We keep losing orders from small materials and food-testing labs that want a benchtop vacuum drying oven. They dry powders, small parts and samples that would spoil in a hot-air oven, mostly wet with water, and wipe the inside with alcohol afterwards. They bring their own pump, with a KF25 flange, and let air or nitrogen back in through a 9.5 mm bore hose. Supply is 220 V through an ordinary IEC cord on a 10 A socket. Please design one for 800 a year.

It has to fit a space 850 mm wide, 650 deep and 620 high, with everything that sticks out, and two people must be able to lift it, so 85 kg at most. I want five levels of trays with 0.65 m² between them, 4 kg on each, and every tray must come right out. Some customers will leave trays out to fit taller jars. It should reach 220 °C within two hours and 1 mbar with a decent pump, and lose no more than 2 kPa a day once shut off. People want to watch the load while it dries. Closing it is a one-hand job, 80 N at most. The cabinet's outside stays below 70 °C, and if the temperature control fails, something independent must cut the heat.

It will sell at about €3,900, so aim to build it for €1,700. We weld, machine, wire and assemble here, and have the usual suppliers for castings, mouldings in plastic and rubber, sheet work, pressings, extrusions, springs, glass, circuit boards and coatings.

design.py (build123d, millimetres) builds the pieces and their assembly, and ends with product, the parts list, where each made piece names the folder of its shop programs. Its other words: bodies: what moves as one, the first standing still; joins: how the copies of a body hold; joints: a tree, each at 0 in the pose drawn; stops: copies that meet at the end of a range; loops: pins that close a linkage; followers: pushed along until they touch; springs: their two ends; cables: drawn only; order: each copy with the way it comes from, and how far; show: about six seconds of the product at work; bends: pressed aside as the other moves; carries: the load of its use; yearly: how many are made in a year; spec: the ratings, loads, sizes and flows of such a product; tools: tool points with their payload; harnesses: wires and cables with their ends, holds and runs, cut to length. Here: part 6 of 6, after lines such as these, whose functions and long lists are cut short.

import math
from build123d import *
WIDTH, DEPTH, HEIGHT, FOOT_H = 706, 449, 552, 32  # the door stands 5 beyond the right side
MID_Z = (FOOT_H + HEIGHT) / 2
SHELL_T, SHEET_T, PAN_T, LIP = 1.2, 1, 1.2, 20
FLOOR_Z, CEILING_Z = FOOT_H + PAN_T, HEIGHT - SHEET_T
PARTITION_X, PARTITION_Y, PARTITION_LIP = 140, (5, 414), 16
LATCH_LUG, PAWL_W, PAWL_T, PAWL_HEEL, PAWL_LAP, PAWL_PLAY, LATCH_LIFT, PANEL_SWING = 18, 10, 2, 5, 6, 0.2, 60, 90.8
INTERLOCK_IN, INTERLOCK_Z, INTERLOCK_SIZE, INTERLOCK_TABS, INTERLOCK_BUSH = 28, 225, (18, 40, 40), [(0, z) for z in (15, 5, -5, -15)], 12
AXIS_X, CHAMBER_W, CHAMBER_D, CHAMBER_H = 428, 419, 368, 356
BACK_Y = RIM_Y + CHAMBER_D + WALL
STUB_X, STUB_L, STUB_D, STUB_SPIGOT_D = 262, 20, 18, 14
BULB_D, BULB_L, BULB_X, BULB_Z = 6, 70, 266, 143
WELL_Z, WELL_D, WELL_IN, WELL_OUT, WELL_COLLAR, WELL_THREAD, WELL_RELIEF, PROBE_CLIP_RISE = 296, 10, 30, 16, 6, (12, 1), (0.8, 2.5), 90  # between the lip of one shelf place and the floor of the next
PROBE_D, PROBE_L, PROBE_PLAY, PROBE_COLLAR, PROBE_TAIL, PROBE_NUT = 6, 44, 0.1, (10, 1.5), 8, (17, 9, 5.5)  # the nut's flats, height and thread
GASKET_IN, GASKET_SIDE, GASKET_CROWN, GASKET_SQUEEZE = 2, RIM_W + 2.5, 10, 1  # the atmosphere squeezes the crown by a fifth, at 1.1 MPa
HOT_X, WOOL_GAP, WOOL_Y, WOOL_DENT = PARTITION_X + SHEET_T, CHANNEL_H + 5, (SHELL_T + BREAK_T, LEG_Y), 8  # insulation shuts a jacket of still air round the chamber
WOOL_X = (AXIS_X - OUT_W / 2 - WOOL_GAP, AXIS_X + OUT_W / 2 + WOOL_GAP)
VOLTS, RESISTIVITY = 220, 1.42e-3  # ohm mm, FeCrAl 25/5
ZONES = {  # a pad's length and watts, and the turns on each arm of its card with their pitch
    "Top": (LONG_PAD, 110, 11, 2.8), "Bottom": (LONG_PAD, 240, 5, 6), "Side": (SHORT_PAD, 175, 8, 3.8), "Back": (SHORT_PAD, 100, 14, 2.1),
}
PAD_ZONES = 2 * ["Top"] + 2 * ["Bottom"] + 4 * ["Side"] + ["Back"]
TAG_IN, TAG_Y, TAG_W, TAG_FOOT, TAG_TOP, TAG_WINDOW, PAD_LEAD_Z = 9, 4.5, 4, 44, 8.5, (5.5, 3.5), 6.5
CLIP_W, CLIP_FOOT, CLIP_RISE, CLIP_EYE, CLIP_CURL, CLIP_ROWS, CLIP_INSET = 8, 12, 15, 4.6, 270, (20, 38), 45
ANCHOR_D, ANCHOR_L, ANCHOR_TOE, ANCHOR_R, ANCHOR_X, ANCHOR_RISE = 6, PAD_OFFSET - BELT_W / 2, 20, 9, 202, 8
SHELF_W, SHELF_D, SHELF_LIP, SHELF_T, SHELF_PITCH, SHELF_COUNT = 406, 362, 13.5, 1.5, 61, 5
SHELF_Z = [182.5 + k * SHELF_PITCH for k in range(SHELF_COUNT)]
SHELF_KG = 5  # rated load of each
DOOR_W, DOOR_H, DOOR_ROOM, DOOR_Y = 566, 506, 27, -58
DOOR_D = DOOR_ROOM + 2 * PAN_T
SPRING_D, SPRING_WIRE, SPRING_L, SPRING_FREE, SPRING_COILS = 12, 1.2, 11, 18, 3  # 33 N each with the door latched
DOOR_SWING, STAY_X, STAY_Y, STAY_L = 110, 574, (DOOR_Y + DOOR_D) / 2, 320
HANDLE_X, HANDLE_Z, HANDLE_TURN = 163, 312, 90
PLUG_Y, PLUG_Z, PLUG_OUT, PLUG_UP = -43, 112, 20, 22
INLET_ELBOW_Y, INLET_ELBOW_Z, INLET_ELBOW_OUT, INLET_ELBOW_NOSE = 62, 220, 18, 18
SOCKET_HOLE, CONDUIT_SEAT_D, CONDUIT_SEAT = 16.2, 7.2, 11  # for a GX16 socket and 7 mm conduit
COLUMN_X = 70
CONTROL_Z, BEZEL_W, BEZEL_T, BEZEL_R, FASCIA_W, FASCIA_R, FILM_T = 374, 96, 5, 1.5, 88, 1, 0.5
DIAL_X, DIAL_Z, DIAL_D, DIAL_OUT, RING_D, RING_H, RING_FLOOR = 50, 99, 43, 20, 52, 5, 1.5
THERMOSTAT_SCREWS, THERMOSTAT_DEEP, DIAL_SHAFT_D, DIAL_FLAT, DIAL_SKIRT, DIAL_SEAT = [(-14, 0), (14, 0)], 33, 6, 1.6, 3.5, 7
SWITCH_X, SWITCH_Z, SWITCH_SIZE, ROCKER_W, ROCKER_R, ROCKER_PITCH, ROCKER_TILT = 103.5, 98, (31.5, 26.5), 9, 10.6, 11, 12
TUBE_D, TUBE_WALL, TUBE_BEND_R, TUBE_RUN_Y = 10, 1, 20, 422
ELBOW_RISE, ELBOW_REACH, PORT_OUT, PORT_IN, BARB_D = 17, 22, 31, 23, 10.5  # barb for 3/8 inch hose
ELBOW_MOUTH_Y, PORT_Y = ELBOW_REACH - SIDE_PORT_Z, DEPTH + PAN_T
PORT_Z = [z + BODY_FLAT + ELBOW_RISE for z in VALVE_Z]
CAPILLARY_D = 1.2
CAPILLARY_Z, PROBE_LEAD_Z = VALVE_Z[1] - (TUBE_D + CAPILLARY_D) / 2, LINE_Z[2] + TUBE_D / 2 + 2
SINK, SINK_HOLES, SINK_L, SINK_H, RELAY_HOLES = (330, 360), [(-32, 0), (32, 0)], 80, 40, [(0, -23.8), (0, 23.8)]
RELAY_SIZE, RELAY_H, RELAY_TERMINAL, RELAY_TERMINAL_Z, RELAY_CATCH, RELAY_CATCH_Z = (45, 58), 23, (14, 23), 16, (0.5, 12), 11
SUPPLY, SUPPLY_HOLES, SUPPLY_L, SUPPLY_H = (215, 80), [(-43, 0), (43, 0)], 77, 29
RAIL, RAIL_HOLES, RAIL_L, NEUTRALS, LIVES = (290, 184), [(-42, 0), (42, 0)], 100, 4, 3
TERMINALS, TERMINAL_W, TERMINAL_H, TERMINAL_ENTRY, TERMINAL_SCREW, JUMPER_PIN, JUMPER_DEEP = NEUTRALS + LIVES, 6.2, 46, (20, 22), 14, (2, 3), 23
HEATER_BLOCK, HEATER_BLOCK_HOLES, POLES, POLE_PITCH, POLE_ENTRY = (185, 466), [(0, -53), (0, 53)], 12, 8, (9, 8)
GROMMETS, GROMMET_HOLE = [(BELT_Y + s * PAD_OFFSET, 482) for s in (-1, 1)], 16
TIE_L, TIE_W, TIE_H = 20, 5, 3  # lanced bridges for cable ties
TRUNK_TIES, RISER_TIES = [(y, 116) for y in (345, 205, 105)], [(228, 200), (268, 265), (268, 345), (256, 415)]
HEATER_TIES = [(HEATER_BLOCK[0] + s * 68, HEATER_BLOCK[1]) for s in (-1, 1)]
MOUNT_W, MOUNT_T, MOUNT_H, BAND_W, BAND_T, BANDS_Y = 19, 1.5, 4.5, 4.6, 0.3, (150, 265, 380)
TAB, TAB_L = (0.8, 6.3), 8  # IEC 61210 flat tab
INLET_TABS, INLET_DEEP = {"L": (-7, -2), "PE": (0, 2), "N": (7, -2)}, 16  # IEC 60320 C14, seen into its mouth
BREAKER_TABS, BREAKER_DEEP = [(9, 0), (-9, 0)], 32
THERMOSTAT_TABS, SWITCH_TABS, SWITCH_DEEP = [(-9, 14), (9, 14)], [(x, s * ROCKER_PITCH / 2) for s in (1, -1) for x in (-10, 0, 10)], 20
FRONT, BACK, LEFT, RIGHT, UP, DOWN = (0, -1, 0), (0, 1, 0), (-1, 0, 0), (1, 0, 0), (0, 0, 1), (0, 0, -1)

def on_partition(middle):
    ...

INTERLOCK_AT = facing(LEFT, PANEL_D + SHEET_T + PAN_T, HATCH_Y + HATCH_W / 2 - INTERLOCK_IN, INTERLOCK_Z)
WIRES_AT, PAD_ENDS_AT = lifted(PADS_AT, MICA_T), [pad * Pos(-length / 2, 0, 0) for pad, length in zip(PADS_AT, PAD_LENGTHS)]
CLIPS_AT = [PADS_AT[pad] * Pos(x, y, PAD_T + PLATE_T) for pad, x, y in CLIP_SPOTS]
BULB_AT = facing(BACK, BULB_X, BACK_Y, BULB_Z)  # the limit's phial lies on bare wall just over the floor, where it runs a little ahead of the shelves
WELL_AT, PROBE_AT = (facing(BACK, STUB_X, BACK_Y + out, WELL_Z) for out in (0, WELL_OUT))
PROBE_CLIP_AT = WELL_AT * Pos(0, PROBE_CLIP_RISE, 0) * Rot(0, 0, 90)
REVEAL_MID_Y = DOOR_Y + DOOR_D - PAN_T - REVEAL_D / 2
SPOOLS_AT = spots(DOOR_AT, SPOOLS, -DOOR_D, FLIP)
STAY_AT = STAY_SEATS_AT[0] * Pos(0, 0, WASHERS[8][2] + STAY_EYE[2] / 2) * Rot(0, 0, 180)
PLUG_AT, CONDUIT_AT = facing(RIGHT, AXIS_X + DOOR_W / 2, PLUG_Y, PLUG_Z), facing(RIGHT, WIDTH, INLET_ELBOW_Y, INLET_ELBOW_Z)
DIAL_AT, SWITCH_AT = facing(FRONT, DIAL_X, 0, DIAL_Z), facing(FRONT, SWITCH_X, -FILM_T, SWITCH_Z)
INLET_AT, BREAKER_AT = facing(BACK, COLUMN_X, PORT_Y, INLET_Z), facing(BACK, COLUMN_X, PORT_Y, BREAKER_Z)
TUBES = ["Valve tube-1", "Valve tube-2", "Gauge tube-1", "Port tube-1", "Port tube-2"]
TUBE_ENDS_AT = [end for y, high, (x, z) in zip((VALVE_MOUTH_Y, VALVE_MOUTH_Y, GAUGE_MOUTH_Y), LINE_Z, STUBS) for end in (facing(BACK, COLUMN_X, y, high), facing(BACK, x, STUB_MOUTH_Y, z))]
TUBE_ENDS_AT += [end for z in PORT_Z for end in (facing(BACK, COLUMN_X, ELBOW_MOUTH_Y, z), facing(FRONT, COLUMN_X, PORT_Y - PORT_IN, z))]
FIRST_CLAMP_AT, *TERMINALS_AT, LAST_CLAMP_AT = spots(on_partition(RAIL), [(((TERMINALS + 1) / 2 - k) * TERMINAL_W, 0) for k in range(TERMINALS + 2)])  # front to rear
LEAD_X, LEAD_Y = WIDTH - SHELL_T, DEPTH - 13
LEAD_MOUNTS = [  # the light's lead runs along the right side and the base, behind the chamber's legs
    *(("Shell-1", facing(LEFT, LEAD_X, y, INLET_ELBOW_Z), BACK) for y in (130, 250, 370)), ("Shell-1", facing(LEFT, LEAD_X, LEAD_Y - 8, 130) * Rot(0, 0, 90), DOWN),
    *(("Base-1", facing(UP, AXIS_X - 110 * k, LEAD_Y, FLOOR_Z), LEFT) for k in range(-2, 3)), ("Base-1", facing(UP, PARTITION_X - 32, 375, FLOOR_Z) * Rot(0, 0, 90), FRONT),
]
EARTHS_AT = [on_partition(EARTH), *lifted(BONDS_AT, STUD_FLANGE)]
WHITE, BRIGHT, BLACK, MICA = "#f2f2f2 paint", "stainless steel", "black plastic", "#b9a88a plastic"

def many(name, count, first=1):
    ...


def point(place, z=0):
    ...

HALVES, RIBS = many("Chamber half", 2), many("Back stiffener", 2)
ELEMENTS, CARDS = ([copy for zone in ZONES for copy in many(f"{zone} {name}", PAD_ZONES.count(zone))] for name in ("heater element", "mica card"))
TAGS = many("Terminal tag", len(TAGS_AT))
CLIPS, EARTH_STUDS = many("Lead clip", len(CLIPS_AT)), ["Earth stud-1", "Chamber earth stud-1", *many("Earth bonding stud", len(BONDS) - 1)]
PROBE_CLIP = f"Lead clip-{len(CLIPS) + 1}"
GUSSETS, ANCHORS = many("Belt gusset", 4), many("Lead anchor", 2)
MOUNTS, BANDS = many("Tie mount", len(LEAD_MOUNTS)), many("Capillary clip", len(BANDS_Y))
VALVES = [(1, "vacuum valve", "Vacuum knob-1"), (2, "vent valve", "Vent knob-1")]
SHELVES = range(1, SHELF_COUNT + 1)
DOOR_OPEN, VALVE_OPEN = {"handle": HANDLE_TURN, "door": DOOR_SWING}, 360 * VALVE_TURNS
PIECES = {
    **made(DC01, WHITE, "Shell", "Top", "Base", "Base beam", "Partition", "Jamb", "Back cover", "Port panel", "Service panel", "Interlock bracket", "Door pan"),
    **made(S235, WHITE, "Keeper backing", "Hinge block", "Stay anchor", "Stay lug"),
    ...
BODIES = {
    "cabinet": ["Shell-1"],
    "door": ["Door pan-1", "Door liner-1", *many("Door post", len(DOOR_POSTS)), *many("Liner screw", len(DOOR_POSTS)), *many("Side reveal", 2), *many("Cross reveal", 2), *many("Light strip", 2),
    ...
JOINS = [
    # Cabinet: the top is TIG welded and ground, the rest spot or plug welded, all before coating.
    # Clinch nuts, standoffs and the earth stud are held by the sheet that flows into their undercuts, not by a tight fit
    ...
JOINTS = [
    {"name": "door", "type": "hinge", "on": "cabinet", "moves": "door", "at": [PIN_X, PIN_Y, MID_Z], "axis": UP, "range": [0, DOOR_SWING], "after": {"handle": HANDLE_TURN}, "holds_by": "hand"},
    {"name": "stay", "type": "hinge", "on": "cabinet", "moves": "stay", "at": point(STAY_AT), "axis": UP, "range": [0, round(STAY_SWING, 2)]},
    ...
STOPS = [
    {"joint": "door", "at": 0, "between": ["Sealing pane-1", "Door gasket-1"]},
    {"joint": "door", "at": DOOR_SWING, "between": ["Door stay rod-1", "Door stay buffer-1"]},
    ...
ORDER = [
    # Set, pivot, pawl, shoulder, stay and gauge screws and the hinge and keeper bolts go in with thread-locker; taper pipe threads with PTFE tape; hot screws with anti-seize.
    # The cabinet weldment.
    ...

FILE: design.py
CAPILLARY = {"d": CAPILLARY_D, "finish": BRIGHT, "through": [  # from the limit thermostat, clipped under the vent tube, to its phial on the chamber's back
    ["cabinet", [DIAL_X, THERMOSTAT_DEEP, DIAL_Z - 10], BACK],
    ["cabinet", [DIAL_X - 10, 105, CAPILLARY_Z - 40], UP],
    *(["cabinet", [COLUMN_X, y, CAPILLARY_Z], BACK] for y in BANDS_Y),
    *(["cabinet", [x, TUBE_RUN_Y, CAPILLARY_Z], RIGHT] for x in (PARTITION_X - 30, WOOL_X[0] + 10)),
    ["cabinet", [BULB_X - BULB_L / 2 - 22, WOOL_Y[1], CAPILLARY_Z - 4], FRONT],
    ["cabinet", point(BULB_AT * Pos(-BULB_L / 2, 0, 0), BULB_D / 2), RIGHT],
]}


# ---------------------------------------------------------------- wiring
LIVE, NEUTRAL, EARTH_WIRE = (f"1.5 mm2 {colour} silicone" for colour in ("brown", "blue", "green-yellow"))
SMALL_LIVE, SMALL_NEUTRAL = (f"0.75 mm2 {colour} silicone" for colour in ("brown", "blue"))
HOT_LIVE, HOT_NEUTRAL, HOT_EARTH = (f"{wire} glass-braided" for wire in ("0.75 mm2 brown", "0.75 mm2 blue", "1.5 mm2 green-yellow"))  # nickel-plated cores, 450 C
MAINS_A, HEATER_A, SMALL_A, LIGHT_A = 6.9, 6.8, 0.05, 0.25
IN_BAY = {"after": "Small bay screw-1"}


def end(on, by, at, out, **more):
    return {"on": on, "by": by, "at": point(at), "out": out, **more}


def spread(on, by, pins, out, **more):
    """An end whose wires go to several named places."""
    at = [round(sum(values) / len(pins), 2) for values in zip(*map(point, pins.values()))]
    return {"on": on, "by": by, "at": at, "out": out, "pins": {name: point(place) for name, place in pins.items()}, **more}


def tabs(on, place, depth, out, **pins):
    return spread(on, "spade 6.3", {name: place * Pos(*tab, -depth - TAB_L / 2) for name, tab in pins.items()}, out, row=UP)


def inlet_tab(name):
    return tabs("Mains inlet-1", INLET_AT, INLET_DEEP, FRONT, **{name: INLET_TABS[name]})


def breaker_tab(k):
    return tabs("Circuit breaker-1", BREAKER_AT, PAN_T + BREAKER_DEEP, FRONT, L=BREAKER_TABS[k])


def interlock_tabs(**pins):
    _, high, deep = INTERLOCK_SIZE
    return spread("Interlock switch-1", "spade 6.3", {name: INTERLOCK_AT * Pos(0, -(high + TAB_L) / 2, INTERLOCK_TABS[k][1] - deep / 2) for name, k in pins.items()}, DOWN, row=BACK)


def rail_clamps(out, *numbers):
    pins = {str(k): TERMINALS_AT[k - 1] * Pos(0, out[2] * TERMINAL_ENTRY[0], TERMINAL_ENTRY[1]) for k in numbers}
    return spread(f"Terminal bar-{numbers[0]}", "ferrule", pins, out)


def block_poles(out, first, count):
    pins = {str(k): on_partition(HEATER_BLOCK) * Pos(-out[1] * POLE_ENTRY[0], ((POLES + 1) / 2 - k) * POLE_PITCH, POLE_ENTRY[1]) for k in range(first, first + count)}
    return spread(f"Terminal link bar-{1 + (first > POLES / 2)}", "ferrule", pins, out)


def relay_screws(out, *names):
    pins = {name: on_partition(SINK) * Pos(s * RELAY_TERMINAL[0], out[2] * RELAY_TERMINAL[1], SINK_H + RELAY_TERMINAL_Z) for name, s in zip(names, (1, -1))}
    return spread("Solid state relay-1", "fork", pins, out, row=LEFT)


def earth_lug(k, out):
    return end(EARTH_STUDS[k - 1], "ring M4", EARTHS_AT[k - 1], out, row=[round(v) for v in Plane(EARTHS_AT[k - 1]).z_dir])


def tie(middle, along, bundle):
    return {"tie": "Partition-1", "at": point(on_partition(middle), TIE_H + bundle / 2), "along": along}


def pad_leads(pad):
    pins = {name: PAD_ENDS_AT[pad] * Pos(TAG_IN - TAG_W / 2, s * TAG_Y, PAD_LEAD_Z) for name, s in (("1", 1), ("2", -1))}
    return spread(TAGS[2 * pad], "weld", pins, LEFT if pad < 4 else UP)


def taut(holds, *names):
    """Holds in a straight row, with the free lengths between them."""
    return [names[0], *(step for a, b in zip(names, names[1:]) for step in (round(math.dist(holds[a]["at"], holds[b]["at"])) + 1, b))]


def sleeved(*via):
    return {"via": list(via), "cover": "white sleeve"}


def heater_harness(name, side):
    """The leads of the pads before (0) or behind (1) the stiffening belt. Once the chamber is fixed they are drawn out through the hand hole,
    tied to the anchor with glass cord, and threaded through the gland plate."""
    (y, z), out = GROMMETS[side], (FRONT, BACK)[side]
    pads = {"top": side, "bottom": 2 + side, "left": 4 + side, "right": 6 + side, **({"back": 8} if side else {})}
    over, beside = CLIPS[3 * side:3 * side + 3], CLIPS[6 + 3 * side:9 + 3 * side]
    holds = {clip: {"by": clip, "at": point(place, CLIP_RISE), "along": UP if clip in beside else LEFT} for clip, place in zip(CLIPS, CLIPS_AT) if clip in over + beside + side * CLIPS[12:]}
    return {
        "name": name, "after": "Earth nut-2",
        "ends": {**{wall: pad_leads(pad) for wall, pad in pads.items()},
                 "live": block_poles(out, 1, len(pads)) | IN_BAY, "neutral": block_poles(out, POLES + 1 - len(pads), len(pads)) | IN_BAY},
        "holds": {**holds, "corner": {"tie": ANCHORS[side], "at": [ANCHOR_X - (ANCHOR_TOE + ANCHOR_R) / 2, y, z], "along": LEFT, "after": "Leg bolt-1"}, "tie": tie(HEATER_TIES[side], BACK, 10) | IN_BAY},
        "runs": [
            sleeved("top", 60, "corner"),
            sleeved("left", 51, "corner"),
            sleeved("right", 108, [AXIS_X + 207, y + 5, z], *taut(holds, *over), 99, "corner"),
            sleeved("bottom", 108, [ANCHOR_X + 5, y - 5, MID_Z - 175.5], *taut(holds, *beside), 88, "corner"),
            *(["tie", (67, 62)[side], pole] for pole in ("live", "neutral")),
        ],
        "wires": [wire for k, (wall, pad) in enumerate(pads.items()) for amps in [round(ZONES[PAD_ZONES[pad]][1] / VOLTS, 2)]
                  for wire in (["L_HEAT", f"live.{k + 1}", f"{wall}.1", HOT_LIVE, amps], ["N", f"neutral.{POLES - k}", f"{wall}.2", HOT_NEUTRAL, amps])],
    }


FRONT_HEATERS, REAR_HEATERS = heater_harness("Front heaters", 0), heater_harness("Rear heaters", 1)
FRONT_HEATERS["runs"] += [["corner", 118, point(on_partition(GROMMETS[0])), point(on_partition(GROMMETS[0]) * Pos(-15, -3, 18)), "tie"]]
REAR_HEATERS["ends"] |= {"chamber": earth_lug(2, LEFT), "cabinet": earth_lug(3, FRONT) | IN_BAY}
REAR_HEATERS["holds"] |= {"grommet": {"at": point(on_partition(GROMMETS[1]), 5), "along": LEFT}}
REAR_HEATERS["runs"] += [
    sleeved("back", 103, [AXIS_X - 12, BACK_Y - 4, MID_Z + 194.5], *taut(REAR_HEATERS["holds"], *CLIPS[12:]), 110, [ANCHOR_X + 28, BACK_Y - 35, MID_Z + 197.5], "corner"),
    ["chamber", 130, [ANCHOR_X + 1, BACK_Y - 8, 430], [ANCHOR_X + 1, BACK_Y - 50, 475], "corner", 54, "grommet", 65, point(on_partition(GROMMETS[1]) * Pos(15, -3, 20)), "tie"],
    ["grommet", 70, point(on_partition(GROMMETS[1]) * Pos(-15, 0, 18)), "cabinet"],
]
REAR_HEATERS["wires"] += [["PE", "cabinet.1", "chamber.1", HOT_EARTH]]

MAINS_TIES = {
    **{name: tie(middle, BACK, bundle) for name, middle, bundle in zip(("rear", "middle", "front"), TRUNK_TIES, (5, 9, 10))},
    **{name: tie(middle, UP, bundle) for name, middle, bundle in zip(("rail", "low", "half", "high"), RISER_TIES, (3, 7, 5, 5))},
}
MAINS = {
    "name": "Mains", "after": "@dial",
    "ends": {
        "interlock": interlock_tabs(L=1, N=2),
        "power": tabs("Switch body-1", SWITCH_AT, SWITCH_DEEP, BACK, **dict(zip(("line", "load", "lamp"), SWITCH_TABS[:3]))),
        "light": tabs("Switch body-1", SWITCH_AT, SWITCH_DEEP, BACK, **dict(zip(("line", "load", "lamp"), SWITCH_TABS[3:]))),
        "limit": tabs("Thermostat body-1", DIAL_AT, THERMOSTAT_DEEP, BACK, **dict(zip(("line", "load"), THERMOSTAT_TABS))),
        "supply": end("Light supply-1", "screw", on_partition(SUPPLY) * Pos(SUPPLY_L / 2, 12, SUPPLY_H / 2), FRONT, row=UP, pitch=5),
        "lives": rail_clamps(DOWN, 1, 2, 3), "neutrals": rail_clamps(DOWN, 5, 6, 7), "incoming": rail_clamps(DOWN, 4), "live out": rail_clamps(UP, 3), "neutral out": rail_clamps(UP, 4, 5),
        "board": {"board": "Power board-1", "ref": "J1", "out": DOWN},
        "relay": relay_screws(DOWN, "1", "2"), "heat": block_poles(BACK, POLES // 2, 1), "return": block_poles(BACK, POLES // 2 + 1, 1),
    },
    "holds": MAINS_TIES,
    "runs": [
        ["interlock", 149, [58, 388, 146], [108, 378, 120], *taut(MAINS_TIES, "rear", "middle", "front")], ["rear", 80, "incoming"],
        ["lives", 95, "middle"], ["neutrals", 125, [112, 285, 120], "middle"], ["supply", 102, [122, 140, 94], [126, 98, 98], "front"],
        ["front", 80, "power"], ["front", 84, "light"], ["front", 110, [90, 78, 122], "limit"],
        ["middle", 100, "rail", 85, "low"], ["live out", 66, "low"], ["neutral out", 69, "low"],
        ["low", 95, [124, 240, 292], "board"], ["low", 130, [105, 302, 290], "relay"],
        [*taut(MAINS_TIES, "low", "half", "high"), 110, [112, 241, 464], "heat"], ["high", 102, [112, 241, 454], "return"],
    ],
    "wires": [
        ["N", "interlock.N", "incoming.4", NEUTRAL, MAINS_A],
        ["L_SAFE", "interlock.L", "power.line", LIVE, MAINS_A],
        ["L_ON", "power.load", "lives.1", LIVE, MAINS_A],
        ["L_ON", "lives.2", "limit.line", LIVE, HEATER_A],
        ["L_LIMIT", "limit.load", "board.2", LIVE, HEATER_A],
        ["L_ARMED", "board.1", "relay.1", LIVE, HEATER_A],
        ["L_HEAT", "relay.2", "heat.6", LIVE, HEATER_A],
        ["N", "return.7", "neutral out.4", NEUTRAL, HEATER_A],
        ["L_ON", "live out.3", "board.3", SMALL_LIVE, SMALL_A],
        ["N", "neutral out.5", "board.4", SMALL_NEUTRAL, SMALL_A],
        ["L_ON", "lives.3", "light.line", SMALL_LIVE, SMALL_A],
        ["L_LIGHT", "light.load", "supply.1", SMALL_LIVE, SMALL_A],
        *(["N", f"neutrals.{k}", user, SMALL_NEUTRAL, SMALL_A] for k, user in enumerate(("power.lamp", "light.lamp", "supply.2"), LIVES + 2)),
    ],
}


def lead(name, after, a, b, via, *wires, holds=None):
    """A harness of one run; each wire is (net, pin at a, pin at b, kind, amps)."""
    return {"name": name, "after": after, "ends": {"a": a, "b": b}, "holds": holds or {}, "runs": [["a", *via, "b"]],
            "wires": [[net, f"a.{first}", f"b.{second}", *kind] for net, first, second, *kind in wires]}


PROBE_TIES = {**{name: {"tie": "Gauge tube-1", "at": [x, TUBE_RUN_Y, PROBE_LEAD_Z], "along": LEFT} for name, x in (("hot", WOOL_X[0] + 10), ("edge", PARTITION_X - 5))},  # of glass cord
              **{name: {"tie": "Gauge tube-1", "at": [COLUMN_X, y, PROBE_LEAD_Z], "along": FRONT} for name, y in (("rear", 380), ("middle", 240), ("front", 105))}}
PROBE_LEAD = {
    "name": "Probe lead", "after": "@line 3",
    "ends": {"probe": end("Temperature probe-1", "lead", PROBE_AT * Pos(0, 0, PROBE_TAIL), BACK, row=RIGHT, pitch=1.2), "board": {"board": "Control board-1", "ref": "J2"}},
    "holds": {**PROBE_TIES, "clip": {"by": PROBE_CLIP, "at": point(PROBE_CLIP_AT, CLIP_RISE), "along": UP}},
    "runs": [sleeved("probe", 110, [STUB_X, WOOL_Y[1] + 5, WELL_Z + 22], "clip", 135, [WOOL_X[0] + 40, WOOL_Y[1] - 5, PROBE_LEAD_Z - 8], "hot"),
             {"via": ["hot", round(math.dist(*(PROBE_TIES[name]["at"] for name in ("hot", "edge")))), "edge", 88, *taut(PROBE_TIES, "rear", "middle", "front"),
                      148, [COLUMN_X - 20, 85, 442], [COLUMN_X - 18, 52, 380], "board"], "cover": "grey braid"}],
    "wires": [[net, f"probe.{k}", f"board.{k}", f"AWG24 {colour} glass-braided", 0.004] for k, (net, colour) in enumerate((("RETURN", "white"), ("SENSE", "red"), ("FORCE", "red")), 1)],
}

LIGHT_WIRES = (("+12V", 1, "AWG24 red silicone"), ("GND", 2, "AWG24 black silicone"))
LEAD_TIES = {mount: {"tie": mount, "at": point(place, MOUNT_H + 1.5), "along": along} for mount, (_, place, along) in zip(MOUNTS, LEAD_MOUNTS)}
DOOR_LIGHT_FEED = {
    "name": "Door light feed", "after": "Conduit nut-1",
    "ends": {
        "plug": end("Light socket-1", "GX16 2", PLUG_AT * Pos(0, PLUG_UP - CONDUIT_SEAT, PLUG_OUT), UP, drawn="Light plug-1", after="Light plug-1", fitted_in_place=True),
        "supply": end("Light supply-1", "screw", on_partition(SUPPLY) * Pos(-SUPPLY_L / 2, -12, SUPPLY_H / 2), BACK, row=UP, pitch=5) | IN_BAY,
    },
    "holds": {
        "elbow": {"by": "Conduit elbow-1", "at": point(CONDUIT_AT * Pos(4 - INLET_ELBOW_NOSE, 0, INLET_ELBOW_OUT)), "along": BACK},
        **LEAD_TIES,
    },
    "runs": [
        {"via": ["plug", 160, point(PLUG_AT * Pos(13, 75, PLUG_OUT + 3)), "elbow"], "cover": "conduit 4.5"},
        ["elbow", 125, point(CONDUIT_AT, INLET_ELBOW_OUT - 2), point(CONDUIT_AT, -12), *taut(LEAD_TIES, *MOUNTS[:3]), 122, MOUNTS[3], 120,
         *taut(LEAD_TIES, *MOUNTS[4:-1]), 138, [PARTITION_X - 12, LEAD_Y - 12, FLOOR_Z + 8], MOUNTS[-1], 132, "supply"],
    ],
    "wires": [[net, f"supply.{pin}", f"plug.{pin}", kind, LIGHT_A] for net, pin, kind in LIGHT_WIRES],
}

LINER_Y = DOOR_Y + DOOR_D - PAN_T - 1.5
DOOR_TAPES = {name: {"by": "tape", "on": "Door liner-1", "at": [x, LINER_Y, z], "along": along}
              for name, x, z, along in (("fork", 652, 78, LEFT), *((f"sill {k + 1}", 540 - 100 * k, 78, LEFT) for k in range(4)), ("riser", 185, 135, UP))}
DOOR_STRIPS = {
    "name": "Door strips", "after": "Light strip-2",
    "ends": {"socket": spread("Light socket-1", "solder", {"1": PLUG_AT * Pos(-3, 0, -14), "2": PLUG_AT * Pos(3, 0, -14)}, LEFT),
             "far": {"board": "Light strip-1", "ref": "J1", "out": LEFT}, "near": {"board": "Light strip-2", "ref": "J1", "out": RIGHT}},
    "holds": DOOR_TAPES,
    "runs": [["socket", 75, *taut(DOOR_TAPES, *list(DOOR_TAPES)[:-1]), 92, "riser", 75, "far"], ["socket", 115, [662, REVEAL_MID_Y, 150], "near"]],
    "wires": [[net, f"socket.{pin}", f"{strip}.{pin}", kind, LIGHT_A / 2] for strip in ("near", "far") for net, pin, kind in LIGHT_WIRES],
}

HARNESSES = [
    MAINS, FRONT_HEATERS, REAR_HEATERS, PROBE_LEAD, DOOR_LIGHT_FEED, DOOR_STRIPS,
    lead("Breaker link", "Breaker nut-1", inlet_tab("L"), breaker_tab(1), [85, [70, 385, 105]], ("L", "L", "L", LIVE, MAINS_A)),
    lead("Interlock feed", "Interlock nut-1", breaker_tab(0), interlock_tabs(L=0), [135, [42, 368, 122], [24, 378, 150]], ("L_BREAKER", "L", "L", LIVE, MAINS_A)),
    lead("Neutral feed", "Interlock nut-1", inlet_tab("N"), interlock_tabs(N=3), [140, [56, 392, 90], [47, 398, 130]], ("N_IN", "N", "N", NEUTRAL, MAINS_A)),
    lead("Earth", "Light supply-1", inlet_tab("PE"), earth_lug(1, BACK), [145, [66, 390, 74], [100, 375, 58]], ("PE", "PE", 1, EARTH_WIRE)),
    lead("Panel bond", "Pawl screw-1", earth_lug(4, BACK), earth_lug(5, FRONT), [140, [35, 265, 95]], ("PE", 1, 1, EARTH_WIRE)),
    lead("Port bond", "Light supply-1", earth_lug(6, DOWN), earth_lug(7, BACK), [148, [36, 428, 60], [40, 398, 46]], ("PE", 1, 1, EARTH_WIRE)),
    lead("Control link", "Controller screw-1", {"board": "Control board-1", "ref": "J1"}, {"board": "Power board-1", "ref": "J2"}, [148, [88, 120, CONTROL_Z]],
         *((net, k, k, f"AWG24 {colour}", 0.1) for k, (net, colour) in enumerate((("+5V", "red"), ("GND", "black"), ("ARM", "yellow"), ("HEAT", "white")), 1))),
    lead("Relay drive", "Relay screw-1", {"board": "Power board-1", "ref": "J3"}, relay_screws(UP, "3", "4"), [150, [92, 250, 392], [84, 310, 420]],
         ("+5V", 1, 3, "AWG22 red", 0.02), ("FIRE", 2, 4, "AWG22 white", 0.02)),
]

product = {
    "name": "Benchtop vacuum drying oven",
    "yearly": 800,
    "pieces": PIECES,
    "bodies": BODIES,
    "joins": JOINS,
    "joints": JOINTS,
    "stops": STOPS,
    "loops": [{"between": ["stay rod", "door"], "at": point(STAY_AT * Pos(STAY_L, 0, 0)), "axis": UP}],
    "followers": [{"joint": "interlock", "between": ["Interlock plunger-1", "Service panel-1"], "toward": 1}],
    "springs": [{"copy": f"Pane spring-{k + 1}", "from": ["door", point(place)], "to": ["pane", point(place, SPRING_L)]} for k, place in enumerate(SPOOLS_AT)],
    "bends": [["Door gasket-1", "Sealing pane-1"]],
    "harnesses": HARNESSES,
    # Supplies: mains 220 V, 6.9 A from the inlet through the 10 A breaker, the service panel's two-pole interlock and the power rocker (Breaker link, Interlock feed, Neutral feed, Mains);
    #   12 V, 0.25 A from the light supply; 5 V, 0.2 A from the power board's module behind its 0.5 A fuse. The gauge runs on its battery.
    # Nine heating pads in parallel, 6.8 A: limit thermostat, overheat relay, solid-state relay (Mains), porcelain block (Front heaters, Rear heaters).
    # Pt100, in its well: to the control board's converter (Probe lead). Overheat relay and solid-state relay: from the control board (Control link, Relay drive).
    #   The controller ramps at 2 K a minute, so that belt and ribs keep up with the pads; the limit is set 40 K over the set point, and its phial peaks 30 K over it at most.
    # Light strips: light rocker, light supply (Mains), conduit and plug (Door light feed), socket (Door strips).
    # Earth: inlet to its own stud on the welded cabinet (Earth), and from there to chamber (Rear heaters), service panel (Panel bond) and port panel (Port bond);
    #   two toothed washers bite through the back cover's paint. The door carries only 12 V.
    "cables": [CAPILLARY],
    "tools": [{"on": f"Shelf-{k}", "at": [AXIS_X, SHELF_D / 2, SHELF_Z[k - 1] + SHELF_T], "payload_kg": SHELF_KG} for k in SHELVES],
    "carries": [{"on": [f"Shelf-{k}"], "newtons": 10 * SHELF_KG} for k in SHELVES],
    "order": ORDER,
    "show": [
        {"move": {"vent valve": 720, "power rocker": 2 * ROCKER_TILT, "light rocker": 2 * ROCKER_TILT}, "seconds": 0.6},
        {"move": {"handle": HANDLE_TURN, "panel latch": LATCH_LIFT}, "seconds": 0.5},
        {"move": {"door": DOOR_SWING, "service panel": PANEL_SWING}, "seconds": 1},
        {"move": {"shelf 2": 170, "shelf 4": 100}, "seconds": 0.7},
        {"move": {"shelf 2": 0, "shelf 4": 0}, "seconds": 0.6},
        {"move": {"door": 0, "service panel": 0}, "seconds": 1},
        {"move": {"handle": 0, "panel latch": 0, "vent valve": 0}, "seconds": 0.6},
        {"move": {"vacuum valve": VALVE_OPEN, "pane": GASKET_SQUEEZE, "limit dial": -60}, "seconds": 0.9},
        {"move": {"power rocker": 0, "light rocker": 0}, "seconds": 0.3},
        {"light": True, "seconds": 0.6},
    ],
    "spec": {
        "size": [746, 584, HEIGHT],  # over latch and light plug, handle and pump port
        "grams": 73000,
        "volts": 220, "watts": 1500, "range_c": [20, 250], "bake_c": 250, "mbar": 0.67,
        "hot": {element: 475 if zone == "Bottom" else 400 for element, zone in zip(ELEMENTS, PAD_ZONES)},
        "vacuum": [*HALVES, "Chamber back-1"],
        "wetted": [*TUBES, *many("Port stub", 3), *(f"Valve {piece}-{k}" for piece in ("body", "stem", "seat") for k in (1, 2)), "Pump port-1", "Vent barb-1"],
        "loads": [  # the atmosphere on the empty chamber, a hand on the lever, fingers on a knob
            {"in": HALVES[0], "bar": -1}, {"joint": "handle", "newtons": 70}, *({"joint": name, "newton_metres": 1.5} for _, name, _ in VALVES),
        ],
        "mates": [["Pump port-1", "KF25 flange", [COLUMN_X, PORT_Y + PORT_OUT, PORT_Z[0]], BACK]],
        "flows": [
            {"of": "air", "bar": 1, "in": point(TUBE_ENDS_AT[1], -STUB_L), "out": [COLUMN_X, PORT_Y + PORT_OUT - 5, PORT_Z[0]], "open": {"vacuum valve": VALVE_OPEN}, "shut": {"vacuum valve": 0}, "bore": 6},
            {"of": "nitrogen", "bar": 1, "in": [COLUMN_X, PORT_Y + PORT_OUT - 5, PORT_Z[1]], "out": point(TUBE_ENDS_AT[3], -STUB_L), "open": {"vent valve": VALVE_OPEN}, "shut": {"vent valve": 0}, "bore": 6},
        ],
    },
}
